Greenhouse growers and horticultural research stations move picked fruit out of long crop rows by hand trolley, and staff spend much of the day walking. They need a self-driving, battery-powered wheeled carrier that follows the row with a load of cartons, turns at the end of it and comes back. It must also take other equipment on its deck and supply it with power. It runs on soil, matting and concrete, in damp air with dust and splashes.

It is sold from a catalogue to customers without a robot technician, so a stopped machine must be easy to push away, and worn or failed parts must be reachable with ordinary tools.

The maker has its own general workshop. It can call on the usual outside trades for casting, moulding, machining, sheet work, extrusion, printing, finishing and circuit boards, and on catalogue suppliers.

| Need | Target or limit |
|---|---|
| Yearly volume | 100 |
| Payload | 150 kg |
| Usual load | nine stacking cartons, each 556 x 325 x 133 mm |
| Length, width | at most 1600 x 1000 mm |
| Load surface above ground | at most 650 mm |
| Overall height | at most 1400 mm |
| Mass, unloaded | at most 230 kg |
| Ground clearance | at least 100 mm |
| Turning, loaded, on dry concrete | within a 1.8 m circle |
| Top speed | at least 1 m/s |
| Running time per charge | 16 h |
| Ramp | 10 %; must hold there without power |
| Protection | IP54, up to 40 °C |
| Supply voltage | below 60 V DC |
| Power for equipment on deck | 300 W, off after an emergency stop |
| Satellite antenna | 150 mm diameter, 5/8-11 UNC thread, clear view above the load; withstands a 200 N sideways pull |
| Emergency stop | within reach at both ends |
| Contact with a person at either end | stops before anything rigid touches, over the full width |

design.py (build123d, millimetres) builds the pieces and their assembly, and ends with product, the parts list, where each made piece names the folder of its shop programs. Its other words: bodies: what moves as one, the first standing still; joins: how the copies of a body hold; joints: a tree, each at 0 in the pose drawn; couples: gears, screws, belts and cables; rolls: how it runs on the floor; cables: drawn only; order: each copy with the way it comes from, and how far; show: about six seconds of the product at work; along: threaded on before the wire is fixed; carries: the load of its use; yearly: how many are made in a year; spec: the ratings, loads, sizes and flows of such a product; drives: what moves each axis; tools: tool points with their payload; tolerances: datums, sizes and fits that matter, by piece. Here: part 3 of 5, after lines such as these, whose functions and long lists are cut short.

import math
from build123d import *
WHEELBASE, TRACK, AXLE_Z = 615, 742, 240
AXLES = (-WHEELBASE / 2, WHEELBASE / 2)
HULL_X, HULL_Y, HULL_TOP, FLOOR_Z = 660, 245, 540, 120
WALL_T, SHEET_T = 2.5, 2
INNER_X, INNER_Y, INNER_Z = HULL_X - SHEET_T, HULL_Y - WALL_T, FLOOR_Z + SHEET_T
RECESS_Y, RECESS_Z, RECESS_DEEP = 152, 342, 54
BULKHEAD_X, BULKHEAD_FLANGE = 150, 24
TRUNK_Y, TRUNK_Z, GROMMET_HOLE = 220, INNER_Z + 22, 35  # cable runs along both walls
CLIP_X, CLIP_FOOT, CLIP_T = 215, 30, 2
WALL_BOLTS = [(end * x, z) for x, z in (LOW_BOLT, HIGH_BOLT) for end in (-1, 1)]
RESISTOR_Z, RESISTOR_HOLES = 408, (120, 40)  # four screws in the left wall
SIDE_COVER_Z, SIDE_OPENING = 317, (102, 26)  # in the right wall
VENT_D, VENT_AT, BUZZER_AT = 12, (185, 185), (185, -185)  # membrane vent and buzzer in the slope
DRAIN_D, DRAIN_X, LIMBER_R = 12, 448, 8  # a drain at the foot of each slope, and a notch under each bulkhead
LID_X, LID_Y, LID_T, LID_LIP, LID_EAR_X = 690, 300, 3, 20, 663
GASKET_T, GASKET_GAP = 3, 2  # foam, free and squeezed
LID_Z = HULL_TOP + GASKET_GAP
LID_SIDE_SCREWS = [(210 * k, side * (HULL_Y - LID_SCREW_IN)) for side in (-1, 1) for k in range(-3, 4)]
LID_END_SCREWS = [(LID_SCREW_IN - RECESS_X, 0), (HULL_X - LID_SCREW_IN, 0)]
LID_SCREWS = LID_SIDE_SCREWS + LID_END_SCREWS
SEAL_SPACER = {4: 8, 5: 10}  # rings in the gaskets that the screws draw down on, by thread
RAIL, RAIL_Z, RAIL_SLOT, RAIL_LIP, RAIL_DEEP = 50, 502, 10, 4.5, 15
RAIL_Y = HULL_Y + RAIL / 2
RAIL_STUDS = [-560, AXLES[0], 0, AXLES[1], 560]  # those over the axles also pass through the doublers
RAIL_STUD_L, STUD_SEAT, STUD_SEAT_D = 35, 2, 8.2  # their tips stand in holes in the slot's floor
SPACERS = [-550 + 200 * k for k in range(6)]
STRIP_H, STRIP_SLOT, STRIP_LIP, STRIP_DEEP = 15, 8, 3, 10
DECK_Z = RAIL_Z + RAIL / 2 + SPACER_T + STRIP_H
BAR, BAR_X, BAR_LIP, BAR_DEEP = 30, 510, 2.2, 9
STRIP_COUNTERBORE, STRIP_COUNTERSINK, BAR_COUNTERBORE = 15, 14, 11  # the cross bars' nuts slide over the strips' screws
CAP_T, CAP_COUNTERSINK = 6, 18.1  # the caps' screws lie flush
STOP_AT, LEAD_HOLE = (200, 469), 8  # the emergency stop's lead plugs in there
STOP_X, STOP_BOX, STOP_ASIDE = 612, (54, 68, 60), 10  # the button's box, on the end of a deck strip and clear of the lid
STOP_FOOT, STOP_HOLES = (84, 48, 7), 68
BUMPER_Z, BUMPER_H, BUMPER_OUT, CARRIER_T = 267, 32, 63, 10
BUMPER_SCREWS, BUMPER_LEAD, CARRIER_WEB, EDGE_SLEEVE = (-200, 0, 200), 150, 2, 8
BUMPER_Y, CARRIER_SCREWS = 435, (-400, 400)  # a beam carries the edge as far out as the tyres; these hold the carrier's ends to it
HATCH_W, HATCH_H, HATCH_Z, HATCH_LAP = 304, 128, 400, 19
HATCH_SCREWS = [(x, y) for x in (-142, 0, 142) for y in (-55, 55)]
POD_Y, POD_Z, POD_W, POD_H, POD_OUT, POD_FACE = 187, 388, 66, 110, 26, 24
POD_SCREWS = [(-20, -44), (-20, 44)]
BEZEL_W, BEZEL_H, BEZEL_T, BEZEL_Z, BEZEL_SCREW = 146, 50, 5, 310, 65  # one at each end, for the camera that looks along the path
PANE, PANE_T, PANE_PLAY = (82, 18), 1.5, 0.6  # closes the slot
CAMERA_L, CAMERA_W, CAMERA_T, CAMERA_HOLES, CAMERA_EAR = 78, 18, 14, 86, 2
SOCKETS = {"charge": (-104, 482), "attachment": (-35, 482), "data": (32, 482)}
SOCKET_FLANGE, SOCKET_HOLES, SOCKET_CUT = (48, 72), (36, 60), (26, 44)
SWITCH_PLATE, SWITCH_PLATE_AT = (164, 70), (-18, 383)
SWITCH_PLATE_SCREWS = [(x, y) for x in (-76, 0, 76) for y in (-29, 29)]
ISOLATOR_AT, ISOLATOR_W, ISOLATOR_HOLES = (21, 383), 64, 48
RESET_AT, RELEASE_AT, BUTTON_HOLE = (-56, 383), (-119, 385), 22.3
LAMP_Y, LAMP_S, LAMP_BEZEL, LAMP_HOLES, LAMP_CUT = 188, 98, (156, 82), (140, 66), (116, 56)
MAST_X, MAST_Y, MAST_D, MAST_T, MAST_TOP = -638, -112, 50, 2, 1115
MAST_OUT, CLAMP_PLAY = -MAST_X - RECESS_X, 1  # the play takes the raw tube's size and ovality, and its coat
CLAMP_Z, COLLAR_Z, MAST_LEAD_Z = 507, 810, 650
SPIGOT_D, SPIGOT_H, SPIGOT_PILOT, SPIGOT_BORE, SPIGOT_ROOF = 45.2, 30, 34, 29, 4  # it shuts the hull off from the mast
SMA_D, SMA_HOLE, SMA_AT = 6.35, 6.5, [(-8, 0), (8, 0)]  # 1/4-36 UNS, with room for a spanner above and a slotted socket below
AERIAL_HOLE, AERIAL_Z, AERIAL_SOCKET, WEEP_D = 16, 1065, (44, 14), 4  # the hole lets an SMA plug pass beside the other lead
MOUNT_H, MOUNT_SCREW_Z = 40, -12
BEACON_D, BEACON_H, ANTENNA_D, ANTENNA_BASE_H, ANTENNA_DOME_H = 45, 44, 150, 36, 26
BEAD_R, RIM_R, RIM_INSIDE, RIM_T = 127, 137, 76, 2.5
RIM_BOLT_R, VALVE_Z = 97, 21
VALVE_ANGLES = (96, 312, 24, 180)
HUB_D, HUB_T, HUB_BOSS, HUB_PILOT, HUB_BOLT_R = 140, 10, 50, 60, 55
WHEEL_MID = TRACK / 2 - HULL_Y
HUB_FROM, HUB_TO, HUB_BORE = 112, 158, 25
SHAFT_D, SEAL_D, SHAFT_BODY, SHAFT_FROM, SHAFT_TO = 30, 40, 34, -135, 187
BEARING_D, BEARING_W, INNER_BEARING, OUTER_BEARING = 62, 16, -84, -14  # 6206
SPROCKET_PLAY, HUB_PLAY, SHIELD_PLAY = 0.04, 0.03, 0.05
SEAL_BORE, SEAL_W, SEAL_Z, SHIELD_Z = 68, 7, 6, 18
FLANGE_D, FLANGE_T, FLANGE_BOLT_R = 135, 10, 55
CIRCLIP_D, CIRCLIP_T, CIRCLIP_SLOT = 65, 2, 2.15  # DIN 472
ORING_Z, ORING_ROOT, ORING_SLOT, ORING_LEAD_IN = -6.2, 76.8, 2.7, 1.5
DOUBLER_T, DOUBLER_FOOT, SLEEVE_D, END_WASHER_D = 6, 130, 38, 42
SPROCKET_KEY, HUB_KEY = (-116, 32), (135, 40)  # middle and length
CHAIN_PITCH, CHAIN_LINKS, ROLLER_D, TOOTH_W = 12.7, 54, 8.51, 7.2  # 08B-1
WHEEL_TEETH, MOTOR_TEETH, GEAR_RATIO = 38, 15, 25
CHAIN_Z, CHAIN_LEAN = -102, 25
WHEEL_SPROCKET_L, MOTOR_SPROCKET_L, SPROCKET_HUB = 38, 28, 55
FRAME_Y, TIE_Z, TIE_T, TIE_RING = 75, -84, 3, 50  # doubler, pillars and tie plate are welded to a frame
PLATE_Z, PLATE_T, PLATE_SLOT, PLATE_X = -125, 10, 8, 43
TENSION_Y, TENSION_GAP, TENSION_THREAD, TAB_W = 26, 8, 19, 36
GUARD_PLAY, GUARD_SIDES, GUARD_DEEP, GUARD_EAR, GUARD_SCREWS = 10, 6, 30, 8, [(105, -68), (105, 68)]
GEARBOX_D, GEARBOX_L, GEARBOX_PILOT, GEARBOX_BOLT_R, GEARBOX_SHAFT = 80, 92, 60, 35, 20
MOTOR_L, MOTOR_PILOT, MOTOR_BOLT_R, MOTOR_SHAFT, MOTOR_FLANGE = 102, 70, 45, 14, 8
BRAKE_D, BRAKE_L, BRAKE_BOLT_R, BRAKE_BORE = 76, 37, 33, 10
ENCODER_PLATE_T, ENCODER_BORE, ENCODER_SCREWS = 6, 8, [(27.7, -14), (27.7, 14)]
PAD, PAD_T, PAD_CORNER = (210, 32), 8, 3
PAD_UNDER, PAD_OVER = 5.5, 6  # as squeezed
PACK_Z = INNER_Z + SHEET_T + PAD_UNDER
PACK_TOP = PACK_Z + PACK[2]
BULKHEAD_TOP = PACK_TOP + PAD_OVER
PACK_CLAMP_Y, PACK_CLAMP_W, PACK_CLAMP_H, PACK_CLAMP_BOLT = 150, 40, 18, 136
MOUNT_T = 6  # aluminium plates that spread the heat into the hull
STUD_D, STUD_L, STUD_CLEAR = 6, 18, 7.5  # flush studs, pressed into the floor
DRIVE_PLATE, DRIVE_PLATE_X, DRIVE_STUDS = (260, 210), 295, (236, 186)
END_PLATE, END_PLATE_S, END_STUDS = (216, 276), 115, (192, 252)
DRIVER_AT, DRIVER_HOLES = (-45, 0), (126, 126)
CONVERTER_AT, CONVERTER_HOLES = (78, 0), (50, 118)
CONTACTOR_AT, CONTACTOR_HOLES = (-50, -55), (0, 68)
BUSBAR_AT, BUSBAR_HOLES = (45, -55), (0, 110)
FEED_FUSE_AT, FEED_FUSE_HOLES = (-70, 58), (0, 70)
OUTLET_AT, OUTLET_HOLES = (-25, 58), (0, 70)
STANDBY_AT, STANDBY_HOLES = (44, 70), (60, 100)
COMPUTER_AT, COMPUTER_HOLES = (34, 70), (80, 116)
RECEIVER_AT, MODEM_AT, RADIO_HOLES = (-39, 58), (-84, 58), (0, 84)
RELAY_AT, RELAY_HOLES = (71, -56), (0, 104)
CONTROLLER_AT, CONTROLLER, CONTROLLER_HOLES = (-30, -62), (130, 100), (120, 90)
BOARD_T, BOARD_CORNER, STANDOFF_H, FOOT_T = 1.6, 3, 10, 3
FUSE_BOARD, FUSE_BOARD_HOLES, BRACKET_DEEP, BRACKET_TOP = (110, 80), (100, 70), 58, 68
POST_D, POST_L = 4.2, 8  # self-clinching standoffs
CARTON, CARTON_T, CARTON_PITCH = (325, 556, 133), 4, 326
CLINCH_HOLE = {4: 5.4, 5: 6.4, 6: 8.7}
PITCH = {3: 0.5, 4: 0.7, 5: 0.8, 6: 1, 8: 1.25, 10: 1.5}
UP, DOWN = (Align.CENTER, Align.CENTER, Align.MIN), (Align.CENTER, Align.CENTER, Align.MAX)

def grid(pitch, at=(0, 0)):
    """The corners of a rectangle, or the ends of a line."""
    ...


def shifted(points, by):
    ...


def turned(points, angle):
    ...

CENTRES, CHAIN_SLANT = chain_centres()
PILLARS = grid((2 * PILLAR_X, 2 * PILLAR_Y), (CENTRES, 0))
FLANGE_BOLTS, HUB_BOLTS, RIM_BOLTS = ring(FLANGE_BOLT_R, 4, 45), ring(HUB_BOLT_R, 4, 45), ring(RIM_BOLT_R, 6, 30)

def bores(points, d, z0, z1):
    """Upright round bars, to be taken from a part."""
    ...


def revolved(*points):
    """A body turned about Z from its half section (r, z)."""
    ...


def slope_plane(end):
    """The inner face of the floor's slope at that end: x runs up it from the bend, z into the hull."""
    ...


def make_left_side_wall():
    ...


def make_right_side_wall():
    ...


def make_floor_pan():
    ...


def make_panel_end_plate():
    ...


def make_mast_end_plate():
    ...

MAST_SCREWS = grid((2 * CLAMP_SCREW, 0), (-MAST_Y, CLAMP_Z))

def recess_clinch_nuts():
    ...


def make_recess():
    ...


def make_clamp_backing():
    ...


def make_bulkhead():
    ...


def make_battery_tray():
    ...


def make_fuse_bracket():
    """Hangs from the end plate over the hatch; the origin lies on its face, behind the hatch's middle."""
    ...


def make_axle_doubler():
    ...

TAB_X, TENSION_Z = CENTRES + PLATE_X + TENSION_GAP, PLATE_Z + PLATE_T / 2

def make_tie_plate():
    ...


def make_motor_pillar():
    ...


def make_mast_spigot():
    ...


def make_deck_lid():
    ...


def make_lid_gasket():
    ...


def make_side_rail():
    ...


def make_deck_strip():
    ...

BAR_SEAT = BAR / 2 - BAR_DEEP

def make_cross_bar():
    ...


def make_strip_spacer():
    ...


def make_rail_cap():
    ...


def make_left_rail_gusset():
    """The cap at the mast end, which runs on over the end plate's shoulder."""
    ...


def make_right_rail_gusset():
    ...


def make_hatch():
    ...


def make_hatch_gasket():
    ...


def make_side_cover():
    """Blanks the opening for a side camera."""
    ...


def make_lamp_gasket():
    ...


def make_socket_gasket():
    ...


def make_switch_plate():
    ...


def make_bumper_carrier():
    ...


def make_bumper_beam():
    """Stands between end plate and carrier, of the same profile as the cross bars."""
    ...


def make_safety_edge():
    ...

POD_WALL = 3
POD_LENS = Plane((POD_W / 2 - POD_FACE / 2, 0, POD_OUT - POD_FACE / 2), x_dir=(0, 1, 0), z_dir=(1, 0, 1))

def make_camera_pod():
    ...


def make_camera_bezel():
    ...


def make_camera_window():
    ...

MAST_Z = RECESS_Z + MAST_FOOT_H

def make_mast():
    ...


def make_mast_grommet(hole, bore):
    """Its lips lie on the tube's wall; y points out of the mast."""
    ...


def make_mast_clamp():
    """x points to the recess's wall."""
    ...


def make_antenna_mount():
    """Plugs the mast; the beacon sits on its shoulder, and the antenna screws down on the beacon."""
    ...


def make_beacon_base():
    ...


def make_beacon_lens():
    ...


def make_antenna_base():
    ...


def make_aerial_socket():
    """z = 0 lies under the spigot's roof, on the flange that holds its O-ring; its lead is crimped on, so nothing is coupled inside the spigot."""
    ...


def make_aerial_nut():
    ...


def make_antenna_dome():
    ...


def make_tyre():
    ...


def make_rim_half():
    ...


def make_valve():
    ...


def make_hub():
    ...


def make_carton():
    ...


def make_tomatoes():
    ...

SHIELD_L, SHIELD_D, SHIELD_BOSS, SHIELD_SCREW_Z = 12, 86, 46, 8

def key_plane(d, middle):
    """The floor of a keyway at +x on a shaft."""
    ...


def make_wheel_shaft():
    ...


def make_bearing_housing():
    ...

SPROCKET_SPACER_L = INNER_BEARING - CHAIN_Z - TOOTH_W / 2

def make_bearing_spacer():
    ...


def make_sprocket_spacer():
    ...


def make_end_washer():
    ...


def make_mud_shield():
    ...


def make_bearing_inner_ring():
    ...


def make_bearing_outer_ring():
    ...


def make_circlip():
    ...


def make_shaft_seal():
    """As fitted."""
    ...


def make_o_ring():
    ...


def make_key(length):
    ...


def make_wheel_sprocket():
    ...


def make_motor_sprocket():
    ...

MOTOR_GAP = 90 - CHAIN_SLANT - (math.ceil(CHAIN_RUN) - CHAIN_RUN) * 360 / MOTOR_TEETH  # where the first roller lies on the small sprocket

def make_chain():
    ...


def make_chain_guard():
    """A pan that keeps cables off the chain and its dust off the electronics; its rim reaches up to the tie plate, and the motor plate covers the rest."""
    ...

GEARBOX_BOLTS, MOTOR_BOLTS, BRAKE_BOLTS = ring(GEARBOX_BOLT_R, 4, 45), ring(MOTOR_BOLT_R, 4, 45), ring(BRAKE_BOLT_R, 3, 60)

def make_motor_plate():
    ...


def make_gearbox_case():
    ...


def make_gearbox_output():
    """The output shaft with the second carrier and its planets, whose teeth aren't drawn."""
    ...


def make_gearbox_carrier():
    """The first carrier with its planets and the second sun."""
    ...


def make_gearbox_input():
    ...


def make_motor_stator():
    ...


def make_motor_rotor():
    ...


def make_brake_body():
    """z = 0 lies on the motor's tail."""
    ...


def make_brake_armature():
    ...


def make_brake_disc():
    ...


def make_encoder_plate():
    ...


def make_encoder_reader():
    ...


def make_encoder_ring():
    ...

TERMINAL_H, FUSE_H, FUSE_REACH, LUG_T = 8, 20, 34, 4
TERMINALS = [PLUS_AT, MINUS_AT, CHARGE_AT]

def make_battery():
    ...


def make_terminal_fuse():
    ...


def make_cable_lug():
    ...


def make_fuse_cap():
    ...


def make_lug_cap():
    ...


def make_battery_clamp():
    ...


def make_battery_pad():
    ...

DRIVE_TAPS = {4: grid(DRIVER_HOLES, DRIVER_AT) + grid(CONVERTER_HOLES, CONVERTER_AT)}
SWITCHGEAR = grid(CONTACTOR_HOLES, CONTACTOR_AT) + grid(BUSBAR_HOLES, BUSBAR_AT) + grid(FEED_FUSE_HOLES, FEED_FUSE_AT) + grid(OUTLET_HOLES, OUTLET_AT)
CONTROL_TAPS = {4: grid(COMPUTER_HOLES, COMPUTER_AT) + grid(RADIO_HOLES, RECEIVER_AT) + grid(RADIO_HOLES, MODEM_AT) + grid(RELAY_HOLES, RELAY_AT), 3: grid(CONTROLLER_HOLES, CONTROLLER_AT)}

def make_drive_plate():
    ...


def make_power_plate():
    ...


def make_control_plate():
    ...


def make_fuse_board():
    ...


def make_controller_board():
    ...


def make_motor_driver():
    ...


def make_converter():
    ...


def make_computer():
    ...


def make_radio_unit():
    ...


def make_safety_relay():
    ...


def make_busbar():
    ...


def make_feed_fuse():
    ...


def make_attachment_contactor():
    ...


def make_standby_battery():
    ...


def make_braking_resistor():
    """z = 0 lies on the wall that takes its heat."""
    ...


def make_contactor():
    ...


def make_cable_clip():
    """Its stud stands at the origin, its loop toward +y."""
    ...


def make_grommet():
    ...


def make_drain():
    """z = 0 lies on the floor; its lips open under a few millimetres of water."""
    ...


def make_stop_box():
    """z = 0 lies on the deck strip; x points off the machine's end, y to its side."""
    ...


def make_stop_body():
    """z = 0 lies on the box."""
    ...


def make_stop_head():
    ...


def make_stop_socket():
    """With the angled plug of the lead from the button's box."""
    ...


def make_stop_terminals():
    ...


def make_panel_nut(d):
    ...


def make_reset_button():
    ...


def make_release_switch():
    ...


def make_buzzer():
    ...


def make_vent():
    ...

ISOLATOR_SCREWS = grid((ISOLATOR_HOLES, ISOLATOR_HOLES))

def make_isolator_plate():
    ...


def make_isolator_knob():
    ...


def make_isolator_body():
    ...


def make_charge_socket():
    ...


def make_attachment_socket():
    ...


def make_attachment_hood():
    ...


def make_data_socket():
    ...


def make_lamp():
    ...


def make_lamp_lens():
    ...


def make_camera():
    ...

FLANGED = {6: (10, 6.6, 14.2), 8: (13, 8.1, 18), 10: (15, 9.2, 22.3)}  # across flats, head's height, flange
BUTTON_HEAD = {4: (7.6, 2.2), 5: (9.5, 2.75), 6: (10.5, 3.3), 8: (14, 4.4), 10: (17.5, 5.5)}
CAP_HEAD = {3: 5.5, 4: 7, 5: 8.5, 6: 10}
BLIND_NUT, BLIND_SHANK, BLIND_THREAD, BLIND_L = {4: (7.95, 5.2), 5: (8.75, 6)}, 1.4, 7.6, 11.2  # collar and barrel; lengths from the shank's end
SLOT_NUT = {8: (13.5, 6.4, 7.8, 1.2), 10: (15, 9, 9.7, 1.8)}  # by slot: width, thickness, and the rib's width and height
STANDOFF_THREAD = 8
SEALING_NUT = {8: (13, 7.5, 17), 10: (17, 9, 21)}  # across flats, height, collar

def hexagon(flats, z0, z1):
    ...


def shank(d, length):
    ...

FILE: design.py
def socket_screw(d, length, head):
    with BuildPart() as screw:
        add(revolved(*shank(d, length), *head, (0, head[-1][1])))
        add(hexagon(0.6 * d, head[-1][1] - 0.4 * d, head[-1][1]), mode=Mode.SUBTRACT)
    return screw.part


def make_cap_screw(d, length):
    return socket_screw(d, length, [(d / 2, 0), (CAP_HEAD[d] / 2, 0), (CAP_HEAD[d] / 2, d)])


def make_button_screw(d, length):
    across, high = BUTTON_HEAD[d]
    return socket_screw(d, length, [(d / 2, 0), (across / 2, 0), (across / 2, 0.15 * high), (0.4 * across, 0.65 * high), (0.22 * across, high)])


def make_countersunk_screw(d, length):
    return socket_screw(d, length, [(d / 2, -0.62 * d), (1.12 * d, 0)])


def make_set_screw(d, length):
    return socket_screw(d, length, [(d / 2, 0)])


def make_tapping_screw(d, length):
    with BuildPart() as screw:
        add(revolved((0, -length), (0.1 * d, -length), (d / 2, 0.8 * d - length), (d / 2, 0), (0.95 * d, 0), (0.95 * d, 0.48 * d), (0.62 * d, 0.83 * d), (0, 0.83 * d)))
    return screw.part


def flanged_head(d, high):
    flats, _, across = FLANGED[d]
    with BuildPart() as head:
        add(hexagon(flats, 0, high))
        add(revolved((0, 0), (across / 2, 0), (across / 2, 0.15 * d), (flats / 2 - 0.5, 0.3 * d), (0, 0.3 * d)))
    return head.part


def make_flange_bolt(d, length):
    with BuildPart() as bolt:
        add(flanged_head(d, FLANGED[d][1]))
        add(revolved(*shank(d, length), (d / 2, 0), (0, 0)))
    return bolt.part


def make_flange_nut(d):
    with BuildPart() as nut:
        add(flanged_head(d, d))
        Cylinder(d / 2, d, align=UP, mode=Mode.SUBTRACT)
    return nut.part


def make_clinch_nut():
    with BuildPart() as nut:
        add(revolved((3, -0.9), (CLINCH_HOLE[6] / 2, -0.9), (CLINCH_HOLE[6] / 2, 0), (5.5, 0), (5.5, 4), (3, 4)))
    return nut.part


def make_blind_nut(d):
    (collar, barrel), top = BLIND_NUT[d], BLIND_L - BLIND_SHANK
    with BuildPart() as nut:
        add(revolved((d / 2, -BLIND_SHANK), (CLINCH_HOLE[d] / 2, -BLIND_SHANK), (CLINCH_HOLE[d] / 2, 0), (collar / 2, 0), (collar / 2, 1), (barrel / 2, 1), (barrel / 2, top), (0, top),
                     (0, top - 1.5), (d / 2, top - 1.5)))
    return nut.part


def make_sealing_nut(d):
    flats, high, collar = SEALING_NUT[d]
    with BuildPart() as nut:
        add(hexagon(flats, 0, high))
        Cylinder(collar / 2, 2.5, align=UP)
        Cylinder(d / 2, high, align=UP, mode=Mode.SUBTRACT)
    return nut.part


def make_washer(bore, outside, thick):
    with BuildPart() as washer:
        with BuildSketch():
            Circle(outside / 2)
            Circle(bore / 2, mode=Mode.SUBTRACT)
        extrude(amount=thick)
    return washer.part


def make_slot_nut(slot, d):
    wide, thick, neck, rib = SLOT_NUT[slot]
    half = [(neck / 2, rib), (neck / 2, 0), (wide / 2, 0), (wide / 2, 2.5 - thick), (wide / 2 - 2.5, -thick)]
    with BuildPart() as nut:
        with BuildSketch(Plane.YZ):
            Polygon(*[(-x, y) for x, y in half], *half[::-1], align=None)
        extrude(amount=11, both=True)
        if slot == RAIL_SLOT:
            with Locations((8, 0, RAIL_LIP - RAIL_DEEP + 2)):
                Sphere(2)  # a sprung ball on the slot's floor keeps the nut where it is set
        Cylinder(d / 2, 4 * thick, mode=Mode.SUBTRACT)
    return nut.part


def make_clinch_stud():
    with BuildPart() as stud:
        Cylinder(STUD_D / 2, STUD_L, align=UP)
        chamfer(stud.edges().group_by(Axis.Z)[-1], 0.6)
    return stud.part


def make_clinch_post():
    with BuildPart() as post:
        add(revolved((1.5, 0), (POST_D / 2, 0), (POST_D / 2, POST_L), (1.5, POST_L)))
    return post.part


def make_standoff(d, flats, high, stud):
    with BuildPart() as standoff:
        add(hexagon(flats, 0, high))
        Cylinder(d / 2, stud, align=DOWN)
        add(bores([(0, 0)], d, high - STANDOFF_THREAD, high), mode=Mode.SUBTRACT)
    return standoff.part


def make_hub_nut():
    with BuildPart() as nut:
        add(hexagon(30, 0, 18))
        add(revolved((0, 18), (14.1, 18), (14.1, 22), (12, 24), (0, 24)))
        Cylinder(10, 24, align=UP, mode=Mode.SUBTRACT)
    return nut.part


# ---------------------------------------------------------------- places


HERE, HALF, OVER = Location(), Rot(0, 0, 180), Rot(180, 0, 0)
WALLS = [turn * Plane((0, -HULL_Y, 0), x_dir=(1, 0, 0), z_dir=(0, -1, 0)).location for turn in (HERE, HALF)]  # left, right
ENDS = MAST_END, PANEL_END = [turn * Plane((HULL_X, 0, 0), x_dir=(0, 1, 0), z_dir=(1, 0, 0)).location for turn in (HALF, HERE)]
BULKHEADS = [end * Pos(0, 0, BULKHEAD_X - HULL_X) for end in ENDS]
RECESS = MAST_END * Pos(0, 0, -RECESS_DEEP)
MAST = Pos(MAST_X, MAST_Y, 0)
MAST_HEAD = MAST * Pos(0, 0, MAST_TOP)

CORNERS = ["left mast", "left panel", "right panel", "right mast"]
AXLE = [wall * Pos(x, AXLE_Z) * Rot(0, 0, 90 - CHAIN_LEAN) for wall in WALLS for x in AXLES]
TOOTH = 360 / WHEEL_TEETH
WHEEL = [axle * Rot(0, 0, 90 - CHAIN_SLANT + TOOTH * round((angle + CHAIN_LEAN + CHAIN_SLANT - 180) / TOOTH)) for axle, angle in zip(AXLE, VALVE_ANGLES)]
RIM = [wheel * Pos(0, 0, WHEEL_MID) for wheel in WHEEL]
GEARBOX = [axle * Pos(CENTRES, 0, PLATE_Z) for axle in AXLE]
PINION = [gearbox * Rot(0, 0, MOTOR_GAP) * Pos(0, 0, CHAIN_Z - PLATE_Z) for gearbox in GEARBOX]
MOTOR = [gearbox * Pos(0, 0, -GEARBOX_L) for gearbox in GEARBOX]
BRAKE = [motor * Pos(0, 0, -MOTOR_L) * Rot(0, 180, 0) for motor in MOTOR]
ENCODER = [brake * Pos(0, 0, BRAKE_L + ENCODER_PLATE_T) for brake in BRAKE]
SPROCKET_END, GUARD_Z = CHAIN_Z + TOOTH_W / 2 - WHEEL_SPROCKET_L, TIE_Z - TIE_T - GUARD_DEEP - SHEET_T

DRIVE = [turn * Pos(DRIVE_PLATE_X, 0, INNER_Z) for turn in (HALF, HERE)]
POWER, CONTROL = [slope_plane(end).location * Pos(END_PLATE_S, 0) for end in (-1, 1)]
DRIVERS = [plate * Pos(*DRIVER_AT, MOUNT_T) for plate in DRIVE]
CONVERTERS = [plate * Pos(*CONVERTER_AT, MOUNT_T) for plate in DRIVE]
CONTACTOR, BUSBAR, FEED_FUSE, OUTLET, STANDBY = [POWER * Pos(*at, MOUNT_T) for at in (CONTACTOR_AT, BUSBAR_AT, FEED_FUSE_AT, OUTLET_AT, STANDBY_AT)]
COMPUTER, RECEIVER, MODEM, RELAY = [CONTROL * Pos(*at, MOUNT_T) for at in (COMPUTER_AT, RECEIVER_AT, MODEM_AT, RELAY_AT)]
BRACKET = PANEL_END * Pos(0, HATCH_Z, -BRACKET_DEEP)
FUSES, BOARD = BRACKET * Pos(0, 0, POST_L - SHEET_T), CONTROL * Pos(*CONTROLLER_AT, MOUNT_T + STANDOFF_H)
BRAKING, SIDE_COVER = WALLS[0] * Pos(0, RESISTOR_Z, -WALL_T) * OVER, WALLS[1] * Pos(0, SIDE_COVER_Z)
CLIPS = [turn * Pos(x, TRUNK_Y - CLIP_FOOT, INNER_Z) for turn in (HALF, HERE) for x in (-CLIP_X, CLIP_X)]
WALL_CLIPS = [wall * Pos(*at, -WALL_T) * OVER * Rot(0, 0, angle) for wall in WALLS for at, angle in zip(WALL_BOLTS, (0, 0, -90, 90))]
PLUS, MINUS, CHARGE = [Pos(*at, PACK_TOP + TERMINAL_H) for at in TERMINALS]
PACK_CLAMPS = [Pos(0, y, BULKHEAD_TOP) for y in (-PACK_CLAMP_Y, PACK_CLAMP_Y)]

STOPS = [end * Pos(*STOP_AT) for end in ENDS]
STOP_BOXES = [turn * Pos(STOP_X, RAIL_Y, DECK_Z) for turn in (HALF, HERE)]
BUMPERS = [end * Pos(0, BUMPER_Z) for end in ENDS]
HATCH, BEZELS = PANEL_END * Pos(0, HATCH_Z), [end * Pos(0, BEZEL_Z) for end in ENDS]
PODS = [PANEL_END * Pos(side * POD_Y, POD_Z) * Rot(0, 0, 90 - 90 * side) for side in (-1, 1)]
CAMERAS = BEZELS + [pod * POD_LENS.offset(-POD_WALL).location for pod in PODS]
PANES = [bezel * Pos(0, 0, BEZEL_T - PANE_T) for bezel in BEZELS] + [pod * POD_LENS.offset(-PANE_T).location for pod in PODS]
LAMPS = [slope_plane(-1).location * Pos(LAMP_S, y, -SHEET_T) * OVER for y in (-LAMP_Y, LAMP_Y)]
VENT, BUZZER = [slope_plane(1).location * Pos(*at, -SHEET_T) * OVER for at in (VENT_AT, BUZZER_AT)]
ISOLATOR, RESET, RELEASE = RECESS * Pos(*ISOLATOR_AT, SHEET_T), RECESS * Pos(*RESET_AT, SHEET_T), RECESS * Pos(*RELEASE_AT)
ROOF, ANTENNA_FOOT = MAST * Pos(0, 0, RECESS_Z + SPIGOT_H - SPIGOT_ROOF), MAST_HEAD * Pos(0, 0, MOUNT_H + BEACON_H)
SOCKET = {name: RECESS * Pos(*at) for name, at in SOCKETS.items()}
RAILS = [Pos(0, y, 0) for y in (-RAIL_Y, RAIL_Y)]
ON_WALL, ON_STRIP, ON_BAR = [(x, RAIL_Z) for x in RAIL_STUDS], [(x, 0) for x in SPACERS], grid((2 * BAR_X, 0))
CLAMPS = [MAST * Pos(-CLAMP_PLAY / 2, 0, z) for z in (CLAMP_Z, COLLAR_Z)]
STACKS = [Pos(CARTON_PITCH * i, 0, DECK_Z + CARTON[2] * layer) for layer in range(3) for i in (-1, 0, 1)]


def spots(frames, z=0, points=((0, 0),), turn=HERE):
    """The same points in each of these places."""
    return [frame * Pos(x, y, z) * turn for frame in frames for x, y in points]


STUDS = spots(DRIVE, 0, grid(DRIVE_STUDS)) + spots([POWER, CONTROL], 0, grid(END_STUDS))
UNIT_SCREWS = spots(DRIVE, MOUNT_T + FOOT_T, DRIVE_TAPS[4]) + spots([POWER], MOUNT_T + FOOT_T, SWITCHGEAR) + spots([CONTROL], MOUNT_T + FOOT_T, CONTROL_TAPS[4])
STANDBY_SCREWS = spots([STANDBY], FOOT_T, grid(STANDBY_HOLES))  # they go in dry: liquid thread lock would crack its ABS case
STANDOFFS = spots([CONTROL], MOUNT_T, CONTROL_TAPS[3])


if __name__ == "__main__":
    doubler, pillar, tie_plate, bulkhead, stud, post = make_axle_doubler(), make_motor_pillar(), make_tie_plate(), make_bulkhead(), make_clinch_stud(), make_clinch_post()
    housing, shaft, inner_ring, outer_ring, circlip = make_bearing_housing(), make_wheel_shaft(), make_bearing_inner_ring(), make_bearing_outer_ring(), make_circlip()
    bearing_spacer, sprocket_spacer, end_washer, shield, seal, o_ring = make_bearing_spacer(), make_sprocket_spacer(), make_end_washer(), make_mud_shield(), make_shaft_seal(), make_o_ring()
    sprocket_key, hub_key, wheel_sprocket, motor_sprocket = make_key(SPROCKET_KEY[1]), make_key(HUB_KEY[1]), make_wheel_sprocket(), make_motor_sprocket()
    chain, guard, motor_plate, encoder_plate = make_chain(), make_chain_guard(), make_motor_plate(), make_encoder_plate()
    drain, lamp_gasket, socket_gasket, aerial_socket, aerial_nut = make_drain(), make_lamp_gasket(), make_socket_gasket(), make_aerial_socket(), make_aerial_nut()
    gearbox_case, gearbox_output, gearbox_carrier, gearbox_input = make_gearbox_case(), make_gearbox_output(), make_gearbox_carrier(), make_gearbox_input()
    stator, rotor, brake_body, armature, brake_disc = make_motor_stator(), make_motor_rotor(), make_brake_body(), make_brake_armature(), make_brake_disc()
    reader, encoder_ring, tyre, rim_half, valve, hub = make_encoder_reader(), make_encoder_ring(), make_tyre(), make_rim_half(), make_valve(), make_hub()
    hub_washer, hub_nut, drive_plate, driver, converter, radio = make_washer(21, 37, 3), make_hub_nut(), make_drive_plate(), make_motor_driver(), make_converter(), make_radio_unit()
    standoff, guard_standoff = make_standoff(3, 5.5, STANDOFF_H, 5), make_standoff(4, 7, GUARD_DEEP, 8)
    clip, grommet, pad, battery_clamp = make_cable_clip(), make_grommet(), make_battery_pad(), make_battery_clamp()
    stop_box, stop_body, stop_head, panel_nut = make_stop_box(), make_stop_body(), make_stop_head(), make_panel_nut(22)
    stop_socket, stop_terminals, beam = make_stop_socket(), make_stop_terminals(), make_bumper_beam()
    carrier, edge, pod, camera, lamp, lamp_lens = make_bumper_carrier(), make_safety_edge(), make_camera_pod(), make_camera(), make_lamp(), make_lamp_lens()
    rail, strip, strip_spacer, cross_bar, cap = make_side_rail(), make_deck_strip(), make_strip_spacer(), make_cross_bar(), make_rail_cap()
    mast_clamp, fuse, fuse_cap, carton, tomatoes = make_mast_clamp(), make_terminal_fuse(), make_fuse_cap(), make_carton(), make_tomatoes()
    bezel, window = make_camera_bezel(), make_camera_window()
    bolt = {size: make_flange_bolt(*size) for size in ((10, 30), (8, 16), (8, 25), (8, 30), (6, 12), (6, 16))}
    button = {size: make_button_screw(*size) for size in ((4, 10), (4, 12), (5, 8), (5, 12), (5, 40), (6, 16), (6, 30), (10, 30))}
    screw = {size: make_cap_screw(*size) for size in ((3, 6), (3, 12), (4, 8), (4, 50), (5, 20), (5, 25), (6, 20))}
    set_screw = {size: make_set_screw(*size) for size in ((3, 4), (4, 6), (6, 10), (6, 12), (8, RAIL_STUD_L))}
    sunk = {size: make_countersunk_screw(*size) for size in ((6, 20), (6, 25), (8, 20))}
    nut, blind, sealing_nut = {d: make_flange_nut(d) for d in FLANGED}, {d: make_blind_nut(d) for d in BLIND_NUT}, {d: make_sealing_nut(d) for d in SEALING_NUT}
    clinch_nut, slot_nut = make_clinch_nut(), {size: make_slot_nut(*size) for size in ((RAIL_SLOT, 8), (RAIL_SLOT, 6), (STRIP_SLOT, 6), (STRIP_SLOT, 5))}
    seal_spacer = {d: make_washer(d + 0.3, outside, GASKET_GAP) for d, outside in SEAL_SPACER.items()}
    camera_screw, pod_screw = make_tapping_screw(2.9, 9.5), make_tapping_screw(3.5, 13)

    assembly = Compound(children=[
        HERE * make_floor_pan(),  # Floor pan-1
        WALLS[0] * make_left_side_wall(),  # Left side wall-1
        WALLS[1] * make_right_side_wall(),  # Right side wall-1
        MAST_END * make_mast_end_plate(),  # Mast end plate-1
        PANEL_END * make_panel_end_plate(),  # Panel end plate-1
        RECESS * make_recess(),  # Recess-1
        RECESS * Pos(0, 0, -SHEET_T) * make_clamp_backing(),  # Clamp backing-1
        MAST * Pos(0, 0, RECESS_Z) * make_mast_spigot(),  # Mast spigot-1
        *[at * bulkhead for at in BULKHEADS],  # Bulkhead
        Pos(0, 0, INNER_Z) * make_battery_tray(),  # Battery tray-1
        *[at * doubler for at in spots(AXLE, -WALL_T)],  # Axle doubler
        *[at * pillar for at in spots(AXLE, -WALL_T - DOUBLER_T, PILLARS, OVER)],  # Motor pillar
        *[at * tie_plate for at in spots(AXLE, TIE_Z)],  # Tie plate
        BRACKET * make_fuse_bracket(),  # Fuse bracket-1
        *[at * post for at in spots([BRACKET], -SHEET_T, grid(FUSE_BOARD_HOLES))],  # Fuse board post
        *[at * stud for at in spots(STUDS + CLIPS, -SHEET_T)],  # Floor stud

        *[at * blind[5] for at in spots([HERE], HULL_TOP - WALL_T, LID_SIDE_SCREWS, OVER) + spots([HERE], HULL_TOP - SHEET_T, LID_END_SCREWS, OVER)],  # Lid nut
        *[at * blind[5] for at in spots(BUMPERS, -SHEET_T, [(x, 0) for x in BUMPER_SCREWS], OVER)],  # Bumper nut
        *[at * blind[4] for at in spots([HATCH], -SHEET_T, HATCH_SCREWS, OVER)],  # Hatch nut
        *[at * blind[4] for at in spots(BEZELS, -SHEET_T, grid((2 * BEZEL_SCREW, 0)), OVER)],  # Bezel nut
        *[at * blind[4] for at in spots([RECESS], -SHEET_T, recess_clinch_nuts(), OVER)],  # Recess nut
        *[at * blind[4] for at in spots(LAMPS, -SHEET_T, grid(LAMP_HOLES), OVER)],  # Lamp nut
        *[at * blind[4] for at in spots([SIDE_COVER], -WALL_T, grid((2 * BEZEL_SCREW, 0)), OVER)],  # Side cover nut
        *[at * clinch_nut for at in spots([HERE], BULKHEAD_TOP - SHEET_T, grid((2 * PACK_CLAMP_BOLT, 2 * PACK_CLAMP_Y)), OVER)],  # Bulkhead nut

        *[at * housing for at in AXLE],  # Bearing housing
        *[at * o_ring for at in spots(AXLE, ORING_Z)],  # Housing O-ring
        *[at * button[10, 30] for at in spots(AXLE, FLANGE_T, FLANGE_BOLTS)],  # Housing bolt
        *[at * sealing_nut[10] for at in spots(AXLE, -WALL_T - DOUBLER_T, FLANGE_BOLTS, OVER)],  # Housing nut
        *[at * Pos(0, 0, z) * circlip for at in AXLE for z in (INNER_BEARING - CIRCLIP_T, INNER_BEARING + BEARING_W)],  # Circlip
        *[at * Pos(0, 0, z) * outer_ring for at in AXLE for z in (INNER_BEARING, OUTER_BEARING)],  # Wheel bearing outer ring
        *[at * Pos(0, 0, z) * inner_ring for at in WHEEL for z in (INNER_BEARING, OUTER_BEARING)],  # Wheel bearing inner ring
        *[at * seal for at in spots(AXLE, SEAL_Z)],  # Shaft seal
        *[at * shaft for at in WHEEL],  # Wheel shaft
        *[at * shield for at in spots(WHEEL, SHIELD_Z)],  # Mud shield
        *[at * set_screw[4, 6] for at in spots(WHEEL, SHIELD_Z + SHIELD_SCREW_Z, [((SHAFT_BODY - SHIELD_PLAY) / 2 + 6, 0)], Rot(0, 90, 0))],  # Shield set screw, thread lock
        *[at * bearing_spacer for at in spots(WHEEL, INNER_BEARING + BEARING_W)],  # Bearing spacer
        *[at * sprocket_spacer for at in spots(WHEEL, INNER_BEARING - SPROCKET_SPACER_L)],  # Sprocket spacer
        *[at * key_plane(SHAFT_D, SPROCKET_KEY[0]).location * sprocket_key for at in WHEEL],  # Sprocket key
        *[at * wheel_sprocket for at in spots(WHEEL, CHAIN_Z, turn=OVER)],  # Wheel sprocket
        *[at * end_washer for at in spots(WHEEL, SPROCKET_END, turn=OVER)],  # End washer
        *[at * bolt[10, 30] for at in spots(WHEEL, SPROCKET_END - DOUBLER_T, turn=OVER)],  # End bolt, thread lock
        *[at * chain for at in spots(AXLE, CHAIN_Z)],  # Chain
        *[at * guard_standoff for at in spots(AXLE, TIE_Z - TIE_T, GUARD_SCREWS, OVER)],  # Guard standoff, thread lock
        *[at * guard for at in spots(AXLE, GUARD_Z)],  # Chain guard
        *[at * screw[4, 8] for at in spots(AXLE, GUARD_Z, GUARD_SCREWS, OVER)],  # Guard screw, thread lock

        *[at * motor_plate for at in GEARBOX],  # Motor plate
        *[at * bolt[8, 25] for at in spots(AXLE, PLATE_Z, PILLARS, OVER)],  # Motor plate bolt, thread lock
        *[at * screw[5, 25] for at in spots(AXLE, TENSION_Z, [(TAB_X + TIE_T, TENSION_Y)], Rot(0, 90, 0))],  # Tension screw, thread lock
        *[at * gearbox_case for at in GEARBOX],  # Gearbox case
        *[at * gearbox_output for at in spots(PINION, PLATE_Z - CHAIN_Z)],  # Gearbox output
        *[at * gearbox_carrier for at in GEARBOX],  # Gearbox carrier
        *[at * gearbox_input for at in GEARBOX],  # Gearbox input
        *[at * sunk[6, 20] for at in spots(GEARBOX, PLATE_T, turned(GEARBOX_BOLTS, 45))],  # Gearbox screw, thread lock
        *[at * motor_sprocket for at in PINION],  # Motor sprocket
        *[at * set_screw[6, 10] for at in spots(PINION, MOTOR_SPROCKET_L / 2, [(GEARBOX_SHAFT / 2 + 12.5, 0)], Rot(0, 90, 0))],  # Sprocket set screw, thread lock
        *[at * stator for at in MOTOR],  # Motor stator
        *[at * rotor for at in MOTOR],  # Motor rotor
        *[at * screw[5, 20] for at in spots(MOTOR, -MOTOR_FLANGE, MOTOR_BOLTS, OVER)],  # Motor screw, thread lock
        *[at * brake_body for at in BRAKE],  # Brake body
        *[at * armature for at in BRAKE],  # Brake armature
        *[at * brake_disc for at in BRAKE],  # Brake disc
        *[at * encoder_plate for at in spots(BRAKE, BRAKE_L)],  # Encoder plate
        *[at * screw[4, 50] for at in spots(ENCODER, 0, BRAKE_BOLTS)],  # Brake screw, thread lock
        *[at * reader for at in ENCODER],  # Encoder reader
        *[at * screw[3, 12] for at in spots(ENCODER, 7.5, ENCODER_SCREWS)],  # Reader screw, thread lock
        *[at * encoder_ring for at in ENCODER],  # Encoder ring
        *[at * set_screw[3, 4] for at in spots(ENCODER, 14, [(-ENCODER_BORE / 2 - 4, 0)], Rot(0, -90, 0))],  # Ring set screw, thread lock

        *[at * turn * tyre for at, turn in zip(RIM, (HERE, HERE, OVER, OVER))],  # Tyre
        *[at * turn * rim_half for at in RIM for turn in (HERE, OVER)],  # Rim half
        *[at * valve for at in spots(RIM, VALVE_Z, [(BEAD_R, 0)], Rot(0, -90, 0))],  # Valve
        *[at * bolt[8, 16] for at in spots(RIM, RIM_T, RIM_BOLTS)],  # Rim bolt
        *[at * nut[8] for at in spots(RIM, -RIM_T, RIM_BOLTS, OVER)],  # Rim nut
        *[at * hub for at in WHEEL],  # Hub
        *[at * bolt[10, 30] for at in spots(RIM, RIM_T + HUB_T, HUB_BOLTS)],  # Wheel bolt
        *[at * nut[10] for at in spots(RIM, -RIM_T, HUB_BOLTS, OVER)],  # Wheel nut
        *[at * key_plane(HUB_BORE, HUB_KEY[0]).location * hub_key for at in WHEEL],  # Hub key
        *[at * hub_washer for at in spots(WHEEL, HUB_TO)],  # Hub washer
        *[at * hub_nut for at in spots(WHEEL, HUB_TO + 3)],  # Hub nut

        *[at * drive_plate for at in DRIVE],  # Drive plate
        POWER * make_power_plate(),  # Power plate-1
        CONTROL * make_control_plate(),  # Control plate-1
        *[at * nut[6] for at in spots(STUDS, MOUNT_T) + spots(CLIPS, CLIP_T)],  # Stud nut
        *[at * driver for at in DRIVERS],  # Motor driver
        CONVERTERS[0] * converter,  # Converter 24 V-1
        CONVERTERS[1] * converter,  # Converter 12 V-1
        CONTACTOR * make_contactor(),  # Contactor-1
        BUSBAR * make_busbar(),  # Minus busbar-1
        FEED_FUSE * make_feed_fuse(),  # Feed fuse-1
        OUTLET * make_attachment_contactor(),  # Attachment contactor-1
        STANDBY * make_standby_battery(),  # Standby battery-1
        COMPUTER * make_computer(),  # Computer-1
        RECEIVER * radio,  # RTK receiver-1
        MODEM * radio,  # Modem-1
        RELAY * make_safety_relay(),  # Safety relay-1
        *[at * screw[4, 8] for at in UNIT_SCREWS],  # Unit screw, thread lock
        *[at * screw[4, 8] for at in STANDBY_SCREWS],  # Standby screw, nylon patch
        *[at * standoff for at in STANDOFFS],  # Standoff
        FUSES * make_fuse_board(),  # Fuse board-1
        BOARD * make_controller_board(),  # Controller board-1
        *[at * screw[3, 6] for at in spots([FUSES], BOARD_T, grid(FUSE_BOARD_HOLES)) + spots([BOARD], BOARD_T, grid(CONTROLLER_HOLES))],  # Board screw, thread lock
        BRAKING * make_braking_resistor(),  # Braking resistor-1
        *[at * button[4, 10] for at in spots([BRAKING], -WALL_T, grid(RESISTOR_HOLES), OVER)],  # Resistor screw, thread lock
        *[at * clip for at in CLIPS + WALL_CLIPS],  # Cable clip
        *[at * bolt[6, 16] for at in spots(WALLS, 0, WALL_BOLTS)],  # Wall bolt
        *[at * nut[6] for at in spots(WALL_CLIPS, CLIP_T)],  # Wall nut
        *[at * drain for at in spots([HERE], INNER_Z, grid((2 * DRAIN_X, 0)))],  # Drain
        *[at * grommet for at in spots(BULKHEADS, 0, grid((2 * TRUNK_Y, 0), (0, TRUNK_Z)))],  # Grommet

        *[at * pad for z in (PACK_Z - PAD_UNDER, BULKHEAD_TOP - PAD_T) for at in spots([HERE], z, grid((0, 2 * PACK_CLAMP_Y)))],  # Battery pad
        Pos(0, 0, PACK_Z) * make_battery(),  # Battery-1
        *[at * battery_clamp for at in PACK_CLAMPS],  # Battery clamp
        *[at * bolt[6, 12] for at in spots(PACK_CLAMPS, SHEET_T, grid((2 * PACK_CLAMP_BOLT, 0)))],  # Battery clamp bolt, thread lock
        PLUS * fuse,  # Main fuse-1
        CHARGE * fuse,  # Charge fuse-1
        *[at * bolt[8, 30] for at in spots([PLUS, CHARGE], FUSE_H)],  # Fuse bolt
        MINUS * make_cable_lug(),  # Cable lug-1
        MINUS * Pos(0, 0, LUG_T) * bolt[8, 16],  # Lug bolt-1
        *[at * fuse_cap for at in spots([PLUS, CHARGE], FUSE_H)],  # Fuse cap
        MINUS * Pos(0, 0, LUG_T) * make_lug_cap(),  # Lug cap-1

        *[at * stop_socket for at in STOPS],  # Stop socket
        *[at * panel_nut for at in STOPS],  # Stop socket nut
        *[at * stop_terminals for at in STOPS],  # Stop socket terminals
        *[at * stop_box for at in STOP_BOXES],  # Emergency stop box
        *[at * stop_body for at in spots(STOP_BOXES, STOP_BOX[2], [(0, STOP_ASIDE)])],  # Emergency stop body
        *[at * stop_head for at in spots(STOP_BOXES, STOP_BOX[2], [(0, STOP_ASIDE)])],  # Emergency stop head
        *[at * slot_nut[STRIP_SLOT, 6] for at in spots(STOP_BOXES, -STRIP_LIP, grid((STOP_HOLES, 0)))],  # Stop box nut
        *[at * button[6, 16] for at in spots(STOP_BOXES, STOP_FOOT[2], grid((STOP_HOLES, 0)))],  # Stop box screw, thread lock
        *[at * beam for at in spots(BUMPERS, BAR / 2)],  # Bumper beam
        *[at * slot_nut[STRIP_SLOT, 5] for at in spots(BUMPERS, BAR - BAR_LIP, [(x, 0) for x in CARRIER_SCREWS])],  # Carrier nut
        *[at * carrier for at in spots(BUMPERS, BAR)],  # Bumper carrier
        *[at * button[5, 40] for at in spots(BUMPERS, BAR + CARRIER_WEB, [(x, 0) for x in BUMPER_SCREWS])],  # Bumper screw, thread lock
        *[at * button[5, 8] for at in spots(BUMPERS, BAR + CARRIER_WEB, [(x, 0) for x in CARRIER_SCREWS])],  # Carrier screw, thread lock
        *[at * edge for at in spots(BUMPERS, BAR)],  # Safety edge
        *[at * bezel for at in BEZELS],  # Camera bezel
        *[at * button[4, 10] for at in spots(BEZELS, BEZEL_T, grid((2 * BEZEL_SCREW, 0)))],  # Bezel screw, thread lock
        *[at * pod for at in PODS],  # Camera pod
        *[at * pod_screw for at in spots(PODS, -SHEET_T, POD_SCREWS, OVER)],  # Pod screw
        *[at * camera for at in CAMERAS],  # Depth camera
        *[at * window for at in PANES],  # Camera window
        *[at * camera_screw for at in spots(CAMERAS, -CAMERA_T, grid((CAMERA_HOLES, 0)), OVER)],  # Camera screw
        SIDE_COVER * make_side_cover(),  # Side cover-1
        *[at * button[4, 12] for at in spots([SIDE_COVER], CAP_T, grid((2 * BEZEL_SCREW, 0)))],  # Side cover screw, thread lock
        *[at * lamp_gasket for at in LAMPS],  # Lamp gasket
        *[at * lamp for at in LAMPS],  # Lamp body
        *[at * lamp_lens for at in LAMPS],  # Lamp lens
        *[at * button[4, 10] for at in spots(LAMPS, 5, grid(LAMP_HOLES))],  # Lamp screw, thread lock
        VENT * make_vent(),  # Vent-1
        VENT * make_panel_nut(VENT_D),  # Vent nut-1
        RECESS * Pos(*SWITCH_PLATE_AT) * make_switch_plate(),  # Switch plate-1
        *[at * button[4, 10] for at in spots([RECESS], SHEET_T, shifted(SWITCH_PLATE_SCREWS, SWITCH_PLATE_AT))],  # Switch plate screw, thread lock
        ISOLATOR * make_isolator_body(),  # Isolator body-1
        ISOLATOR * make_isolator_plate(),  # Isolator plate-1
        ISOLATOR * make_isolator_knob(),  # Isolator knob-1
        *[at * button[4, 10] for at in spots([ISOLATOR], 2, ISOLATOR_SCREWS)],  # Isolator screw
        RESET * make_reset_button(),  # Reset button-1
        RESET * panel_nut,  # Reset button nut-1
        RELEASE * make_release_switch(),  # Brake release switch-1
        RELEASE * panel_nut,  # Brake release switch nut-1
        BUZZER * make_buzzer(),  # Buzzer-1
        BUZZER * panel_nut,  # Buzzer nut-1
        *[at * socket_gasket for at in SOCKET.values()],  # Socket gasket
        SOCKET["charge"] * make_charge_socket(),  # Charge socket-1
        SOCKET["attachment"] * make_attachment_socket(),  # Attachment socket-1
        SOCKET["attachment"] * make_attachment_hood(),  # Attachment hood-1
        SOCKET["data"] * make_data_socket(),  # Data socket-1
        *[at * button[4, 10] for at in spots(SOCKET.values(), 4, grid(SOCKET_HOLES))],  # Socket screw, thread lock

        *[at * rail for at in spots(WALLS, RAIL / 2, [(0, RAIL_Z)], Rot(-90, 0, 0))],  # Side rail
        *[at * slot_nut[RAIL_SLOT, 8] for at in spots(WALLS, RAIL_LIP, ON_WALL, OVER)],  # Rail nut
        *[at * set_screw[8, RAIL_STUD_L] for at in spots(WALLS, RAIL_DEEP + STUD_SEAT - RAIL_STUD_L, ON_WALL, OVER)],  # Rail stud, thread lock
        *[wall * Pos(x, z, -WALL_T - DOUBLER_T * (x in AXLES)) * OVER * sealing_nut[8] for wall in WALLS for x, z in ON_WALL],  # Rail stud nut
        *[at * strip_spacer for at in spots(RAILS, RAIL_Z + RAIL / 2, ON_STRIP)],  # Strip spacer
        *[at * strip for at in spots(RAILS, DECK_Z - STRIP_H)],  # Deck strip
        *[at * slot_nut[RAIL_SLOT, 6] for at in spots(RAILS, RAIL_Z + RAIL / 2 - RAIL_LIP, ON_STRIP)],  # Strip nut
        *[at * sunk[6, 25] for at in spots(RAILS, DECK_Z - STRIP_DEEP - (STRIP_COUNTERSINK - 2.24 * 6) / 2, ON_STRIP)],  # Strip screw, thread lock
        *[at * cross_bar for at in spots([HERE], DECK_Z + BAR / 2, ON_BAR, Rot(0, 0, 90))],  # Cross bar
        *[at * slot_nut[STRIP_SLOT, 6] for at in spots(RAILS, DECK_Z - STRIP_LIP, ON_BAR)],  # Cross bar nut
        *[at * button[6, 30] for at in spots(RAILS, DECK_Z + BAR / 2 + BAR_SEAT, ON_BAR)],  # Cross bar screw, thread lock
        *[at * cap for at in spots([PANEL_END], 0, grid((2 * RAIL_Y, 0), (0, RAIL_Z)))],  # Rail cap
        MAST_END * Pos(RAIL_Y, RAIL_Z) * make_left_rail_gusset(),  # Left rail gusset-1
        MAST_END * Pos(-RAIL_Y, RAIL_Z) * make_right_rail_gusset(),  # Right rail gusset-1
        *[at * sunk[8, 20] for at in spots(ENDS, CAP_T, grid((2 * RAIL_Y, 0), (0, RAIL_Z)))],  # Cap screw, thread lock
        HATCH * make_hatch_gasket(),  # Hatch gasket-1
        *[at * seal_spacer[4] for at in spots([HATCH], 0, HATCH_SCREWS)],  # Hatch spacer
        HATCH * Pos(0, 0, GASKET_GAP) * make_hatch(),  # Hatch-1
        *[at * button[4, 10] for at in spots([HATCH], GASKET_GAP + LID_T, HATCH_SCREWS)],  # Hatch screw, thread lock
        Pos(0, 0, HULL_TOP) * make_lid_gasket(),  # Lid gasket-1
        *[at * seal_spacer[5] for at in spots([HERE], HULL_TOP, LID_SCREWS)],  # Lid spacer
        Pos(0, 0, LID_Z) * make_deck_lid(),  # Deck lid-1
        *[at * button[5, 12] for at in spots([HERE], LID_Z + LID_T, LID_SCREWS)],  # Lid screw, thread lock

        MAST * Pos(0, 0, MAST_Z) * make_mast(),  # Mast-1
        MAST * Pos(0, 0, MAST_LEAD_Z) * make_mast_grommet(LEAD_HOLE, 4),  # Mast grommet-1
        MAST * Pos(0, 0, AERIAL_Z) * make_mast_grommet(AERIAL_HOLE, 10),  # Aerial grommet-1
        *[at * aerial_socket for at in spots([ROOF], 0, SMA_AT)],  # Aerial socket
        *[at * aerial_nut for at in spots([ROOF], SPIGOT_ROOF, SMA_AT)],  # Aerial socket nut
        *[at * mast_clamp for at in CLAMPS],  # Mast clamp
        *[at * screw[6, 20] for at in spots([RECESS], -SHEET_T - DOUBLER_T, MAST_SCREWS, OVER)],  # Mast clamp screw, thread lock
        *[at * set_screw[6, 12] for at in spots(CLAMPS, 0, [((CLAMP_PLAY - MAST_D) / 2 - 12, 0)], Rot(0, -90, 0))],  # Mast set screw, thread lock
        MAST_HEAD * make_antenna_mount(),  # Antenna mount-1
        *[MAST_HEAD * Pos(0, side * MAST_D / 2, MOUNT_SCREW_Z) * Rot(-90 * side, 0, 0) * button[5, 12] for side in (-1, 1)],  # Mount screw, thread lock
        MAST_HEAD * Pos(0, 0, MOUNT_H) * make_beacon_base(),  # Beacon base-1
        MAST_HEAD * Pos(0, 0, MOUNT_H) * make_beacon_lens(),  # Beacon lens-1
        ANTENNA_FOOT * make_antenna_base(),  # Antenna base-1
        ANTENNA_FOOT * Pos(0, 0, ANTENNA_BASE_H) * make_antenna_dome(),  # Antenna dome-1

        *[at * carton for at in STACKS],  # Carton
        *[at * tomatoes for at in spots(STACKS, CARTON_T)],  # Tomatoes
    ])


# ---------------------------------------------------------------- the parts list


def made(folder, material, finish, **more):
    return {"folder": folder, "material": material, "finish": finish, **more}


def bought(name, material, finish, grams, **more):
    return {"bought": name, "material": material, "finish": finish, "grams": grams, **more}


def threads(d, z0, z1, points=((0, 0),), male=False, pitch=None):
    return [{"male": male, "d": d, "pitch": pitch or PITCH[d], "from": [x, y, z0], "to": [x, y, z1]} for x, y in points]


def flange_bolt(d, length, grams, kind="hex"):
    return bought(f"{kind} flange bolt M{d} x {length}, class 8.8, zinc plated, DIN 6921", "steel, class 8.8", "zinc steel", grams, threads=threads(d, -PITCH[d], -length, male=True))


def flange_nut(d, grams):
    return bought(f"serrated flange nut M{d}, class 8, zinc plated, DIN 6923", "steel, class 8", "zinc steel", grams, threads=threads(d, 0, d))


def blind_nut(d, grams):
    return bought(f"blind self-clinching nut M{d}, closed end, zinc plated", "steel", "zinc steel", grams, threads=threads(d, -BLIND_SHANK, BLIND_THREAD - BLIND_SHANK))


def t_nut(slot, d, grams):
    kind = "deep, with sprung ball, " if slot == RAIL_SLOT else ""
    return bought(f"T-slot nut for profile, slot {slot}, M{d}, {kind}steel", "mild steel", "zinc steel", grams, threads=threads(d, SLOT_NUT[slot][3], -SLOT_NUT[slot][1]))


def sealing_lock_nut(d, grams):
    return bought(f"sealing lock nut M{d} with polyamide ring, class 8, zinc plated", "steel, class 8", "zinc steel", grams, threads=threads(d, 0, SEALING_NUT[d][1]))


def panel_unit(name, finish, grams, d, deep):
    return bought(name, "PA6", finish, grams, threads=threads(d, -0.5, -deep, male=True, pitch=1.5))


def panel_unit_nut(name, d):
    return bought(name, "PA6", "grey plastic", d / 5, threads=threads(d, -SHEET_T, -SHEET_T - 5, pitch=1.5))


STEEL, SHEET_ALU, BAR_ALU, PROFILE = "mild steel S235", "aluminium 5052-H32", "aluminium 6061-T6", "aluminium 6063-T6"
STRONG_STEEL = "structural steel S355"
BLUE, GREY, DARK = "#1d2c4d paint", "#c9ccd0 paint", "#4b4d52 paint"
BEARING = "ball bearing 6206-2RS, 30 x 62 x 16"
REDUCER = f"planetary gearbox, size 80, two stages, {GEAR_RATIO}:1, 60 N m rated, 120 N m peak, 2 kN radial"
BLDC = "brushless motor 48 V 600 W, 3000 rpm, 1.91 N m, 5.7 N m peak, 80 mm frame, Hall sensors, rear shaft"
SPRING_BRAKE = "spring-applied holding brake 2 N m, 24 V 11 W, bore 10, with flange and plug"
RING_ENCODER = "magnetic encoder ring and reader 20, bore 8, 8192 steps"
STOP = "emergency stop mushroom button with wide collar, 40 mm head, 3 NC, in a box with feet and cable gland, IP65"
STOP_LINK = "panel connector 22 mm, 8 poles, 4 A, with angled plug and screw terminals, IP67"
MAIN_SWITCH = "rotary isolator switch, 100 A 60 V DC, red on yellow, 64 x 64"
LAMP = "flush LED work lamp 24 V 6 W, IP67"
BEACON = "LED ring beacon 24 V 2 W, green, IP65"
ANTENNA = "multiband GNSS and LTE survey antenna 150 mm, 5/8-11 UNC, two SMA sockets"
FEED_THROUGH = "SMA bulkhead socket on a 3 mm pigtail, with O-ring and nut, 1/4-36 UNS, IP67"
KEY_SWITCH = "key switch 22 mm, spring return, 2 NO and 2 NC, 24 V 4 A, IP65"
POWER_SOCKET = "rectangular power connector 60 V 16 A with pilot contacts and latched hood, IP65"
RESET_BUTTON, SOUNDER, MEMBRANE = "square push button 22 mm, 1 NO, 24 V, IP65", "panel buzzer 22 mm, 24 V 0.5 W, IP65", "membrane vent M12 x 1.5, IP68"

pieces = {
    "Floor pan": made("floor_pan", STRONG_STEEL, BLUE),
    "Left side wall": made("left_side_wall", STRONG_STEEL, BLUE),
    "Right side wall": made("right_side_wall", STRONG_STEEL, BLUE),
    "Mast end plate": made("mast_end_plate", STEEL, BLUE),
    "Panel end plate": made("panel_end_plate", STEEL, BLUE),
    "Recess": made("recess", STEEL, BLUE),
    "Clamp backing": made("clamp_backing", STEEL, BLUE),
    "Mast spigot": made("mast_spigot", STEEL, BLUE),
    "Bulkhead": made("bulkhead", STEEL, BLUE),
    "Battery tray": made("battery_tray", STEEL, BLUE),
    "Axle doubler": made("axle_doubler", STRONG_STEEL, BLUE),
    "Motor pillar": made("motor_pillar", STEEL, BLUE),
    "Tie plate": made("tie_plate", STRONG_STEEL, BLUE),
    "Fuse bracket": made("fuse_bracket", STEEL, BLUE),
    "Bearing housing": made("bearing_housing", BAR_ALU, "black anodised aluminium"),
    "Wheel shaft": made("wheel_shaft", "alloy steel 42CrMo4", "zinc steel"),
    "Mud shield": made("mud_shield", BAR_ALU, "black anodised aluminium"),
    "Bearing spacer": made("bearing_spacer", STEEL, "steel"),
    "Sprocket spacer": made("sprocket_spacer", STEEL, "steel"),
    "End washer": made("end_washer", STEEL, "zinc steel"),
    "Motor plate": made("motor_plate", BAR_ALU, "aluminium"),
    "Chain guard": made("chain_guard", SHEET_ALU, "aluminium"),
    "Encoder plate": made("encoder_plate", SHEET_ALU, "aluminium"),
    "Hub": made("hub", "steel C45", "#9a9060 zinc steel"),
    "Drive plate": made("drive_plate", SHEET_ALU, "aluminium"),
    "Power plate": made("power_plate", SHEET_ALU, "aluminium"),
    "Control plate": made("control_plate", SHEET_ALU, "aluminium"),
    "Fuse board": made("fuse_board", "FR4", "green plastic"),
    "Controller board": made("controller_board", "FR4", "green plastic"),
    "Battery pad": made("battery_pad", "foam", "black foam"),
    "Battery clamp": made("battery_clamp", STEEL, "zinc steel"),
    "Bumper carrier": made("bumper_carrier", PROFILE, "aluminium"),
    "Bumper beam": made("bumper_beam", PROFILE, "aluminium"),
    "Camera bezel": made("camera_bezel", "PA12", "#27406b paint"),
    "Camera pod": made("camera_pod", "PA12", GREY),
    "Camera window": made("camera_window", "acrylic", "clear"),
    "Side cover": made("side_cover", SHEET_ALU, BLUE),
    "Lamp gasket": made("lamp_gasket", "foam", "black foam"),
    "Socket gasket": made("socket_gasket", "foam", "black foam"),
    "Switch plate": made("switch_plate", SHEET_ALU, "black paint"),
    "Side rail": made("side_rail", PROFILE, "aluminium"),
    "Strip spacer": made("strip_spacer", SHEET_ALU, "aluminium"),
    "Deck strip": made("deck_strip", PROFILE, "aluminium"),
    "Cross bar": made("cross_bar", PROFILE, "aluminium"),
    "Rail cap": made("rail_cap", SHEET_ALU, "aluminium"),
    "Left rail gusset": made("left_rail_gusset", SHEET_ALU, "aluminium"),
    "Right rail gusset": made("right_rail_gusset", SHEET_ALU, "aluminium"),
    "Hatch gasket": made("hatch_gasket", "foam", "black foam"),
    "Hatch": made("hatch", SHEET_ALU, GREY),
    "Lid gasket": made("lid_gasket", "foam", "black foam"),
    "Deck lid": made("deck_lid", SHEET_ALU, BLUE),
    "Mast": made("mast", PROFILE, DARK),
    "Mast clamp": made("mast_clamp", BAR_ALU, "black anodised aluminium"),
    "Antenna mount": made("antenna_mount", BAR_ALU, "black anodised aluminium"),

    "Wheel bearing outer ring": bought(BEARING, "bearing steel 100Cr6", "steel", 125),
    "Wheel bearing inner ring": bought(BEARING, "bearing steel 100Cr6", "steel", 75),
    "Circlip": bought("bore circlip DIN 472 62 x 2, groove 65 x 2.15", "spring steel", "blackened steel", 12, flexible=True),
    "Shaft seal": bought("rotary shaft seal 40 x 68 x 7, type AS, nbr", "rubber", "black rubber", 34),
    "Housing O-ring": {"bought": "ORING 76x2"},
    "Sprocket key": bought("parallel key DIN6885 A 8 x 7 x 32, steel C45", "steel C45", "steel", 13),
    "Hub key": bought("parallel key DIN6885 A 8 x 7 x 40, steel C45", "steel C45", "steel", 17),
    "Wheel sprocket": bought(f"sprocket 08B-1, {WHEEL_TEETH} teeth, bore 30 with keyway", "steel C45", "steel", 1330),
    "Motor sprocket": bought(f"sprocket 08B-1, {MOTOR_TEETH} hardened teeth, bore 20 with keyway", "steel C45", "steel", 341,
                             threads=[{"male": False, "d": 6, "pitch": 1, "from": [22.5, 0, MOTOR_SPROCKET_L / 2], "to": [12.8, 0, MOTOR_SPROCKET_L / 2]}]),
    "Chain": bought(f"roller chain 08B-1, {CHAIN_LINKS} pitches, sintered bushes that need no oiling, with connecting link", "steel", "grey steel", 478),
    "Gearbox case": bought(REDUCER, "steel", "black paint", 1650, threads=threads(6, 0, -15, turned(GEARBOX_BOLTS, 45)) + threads(5, -GEARBOX_L, 15 - GEARBOX_L, MOTOR_BOLTS)),
    "Gearbox output": bought(REDUCER, "steel", "steel", 450),
    "Gearbox carrier": bought(REDUCER, "steel", "steel", 240),
    "Gearbox input": bought(REDUCER, "steel", "steel", 140),
    "Motor stator": bought(BLDC, "aluminium", "black paint", 1680, threads=threads(4, -MOTOR_L, 13 - MOTOR_L, turned(BRAKE_BOLTS, 180))),
    "Motor rotor": bought(BLDC, "steel", "steel", 830),
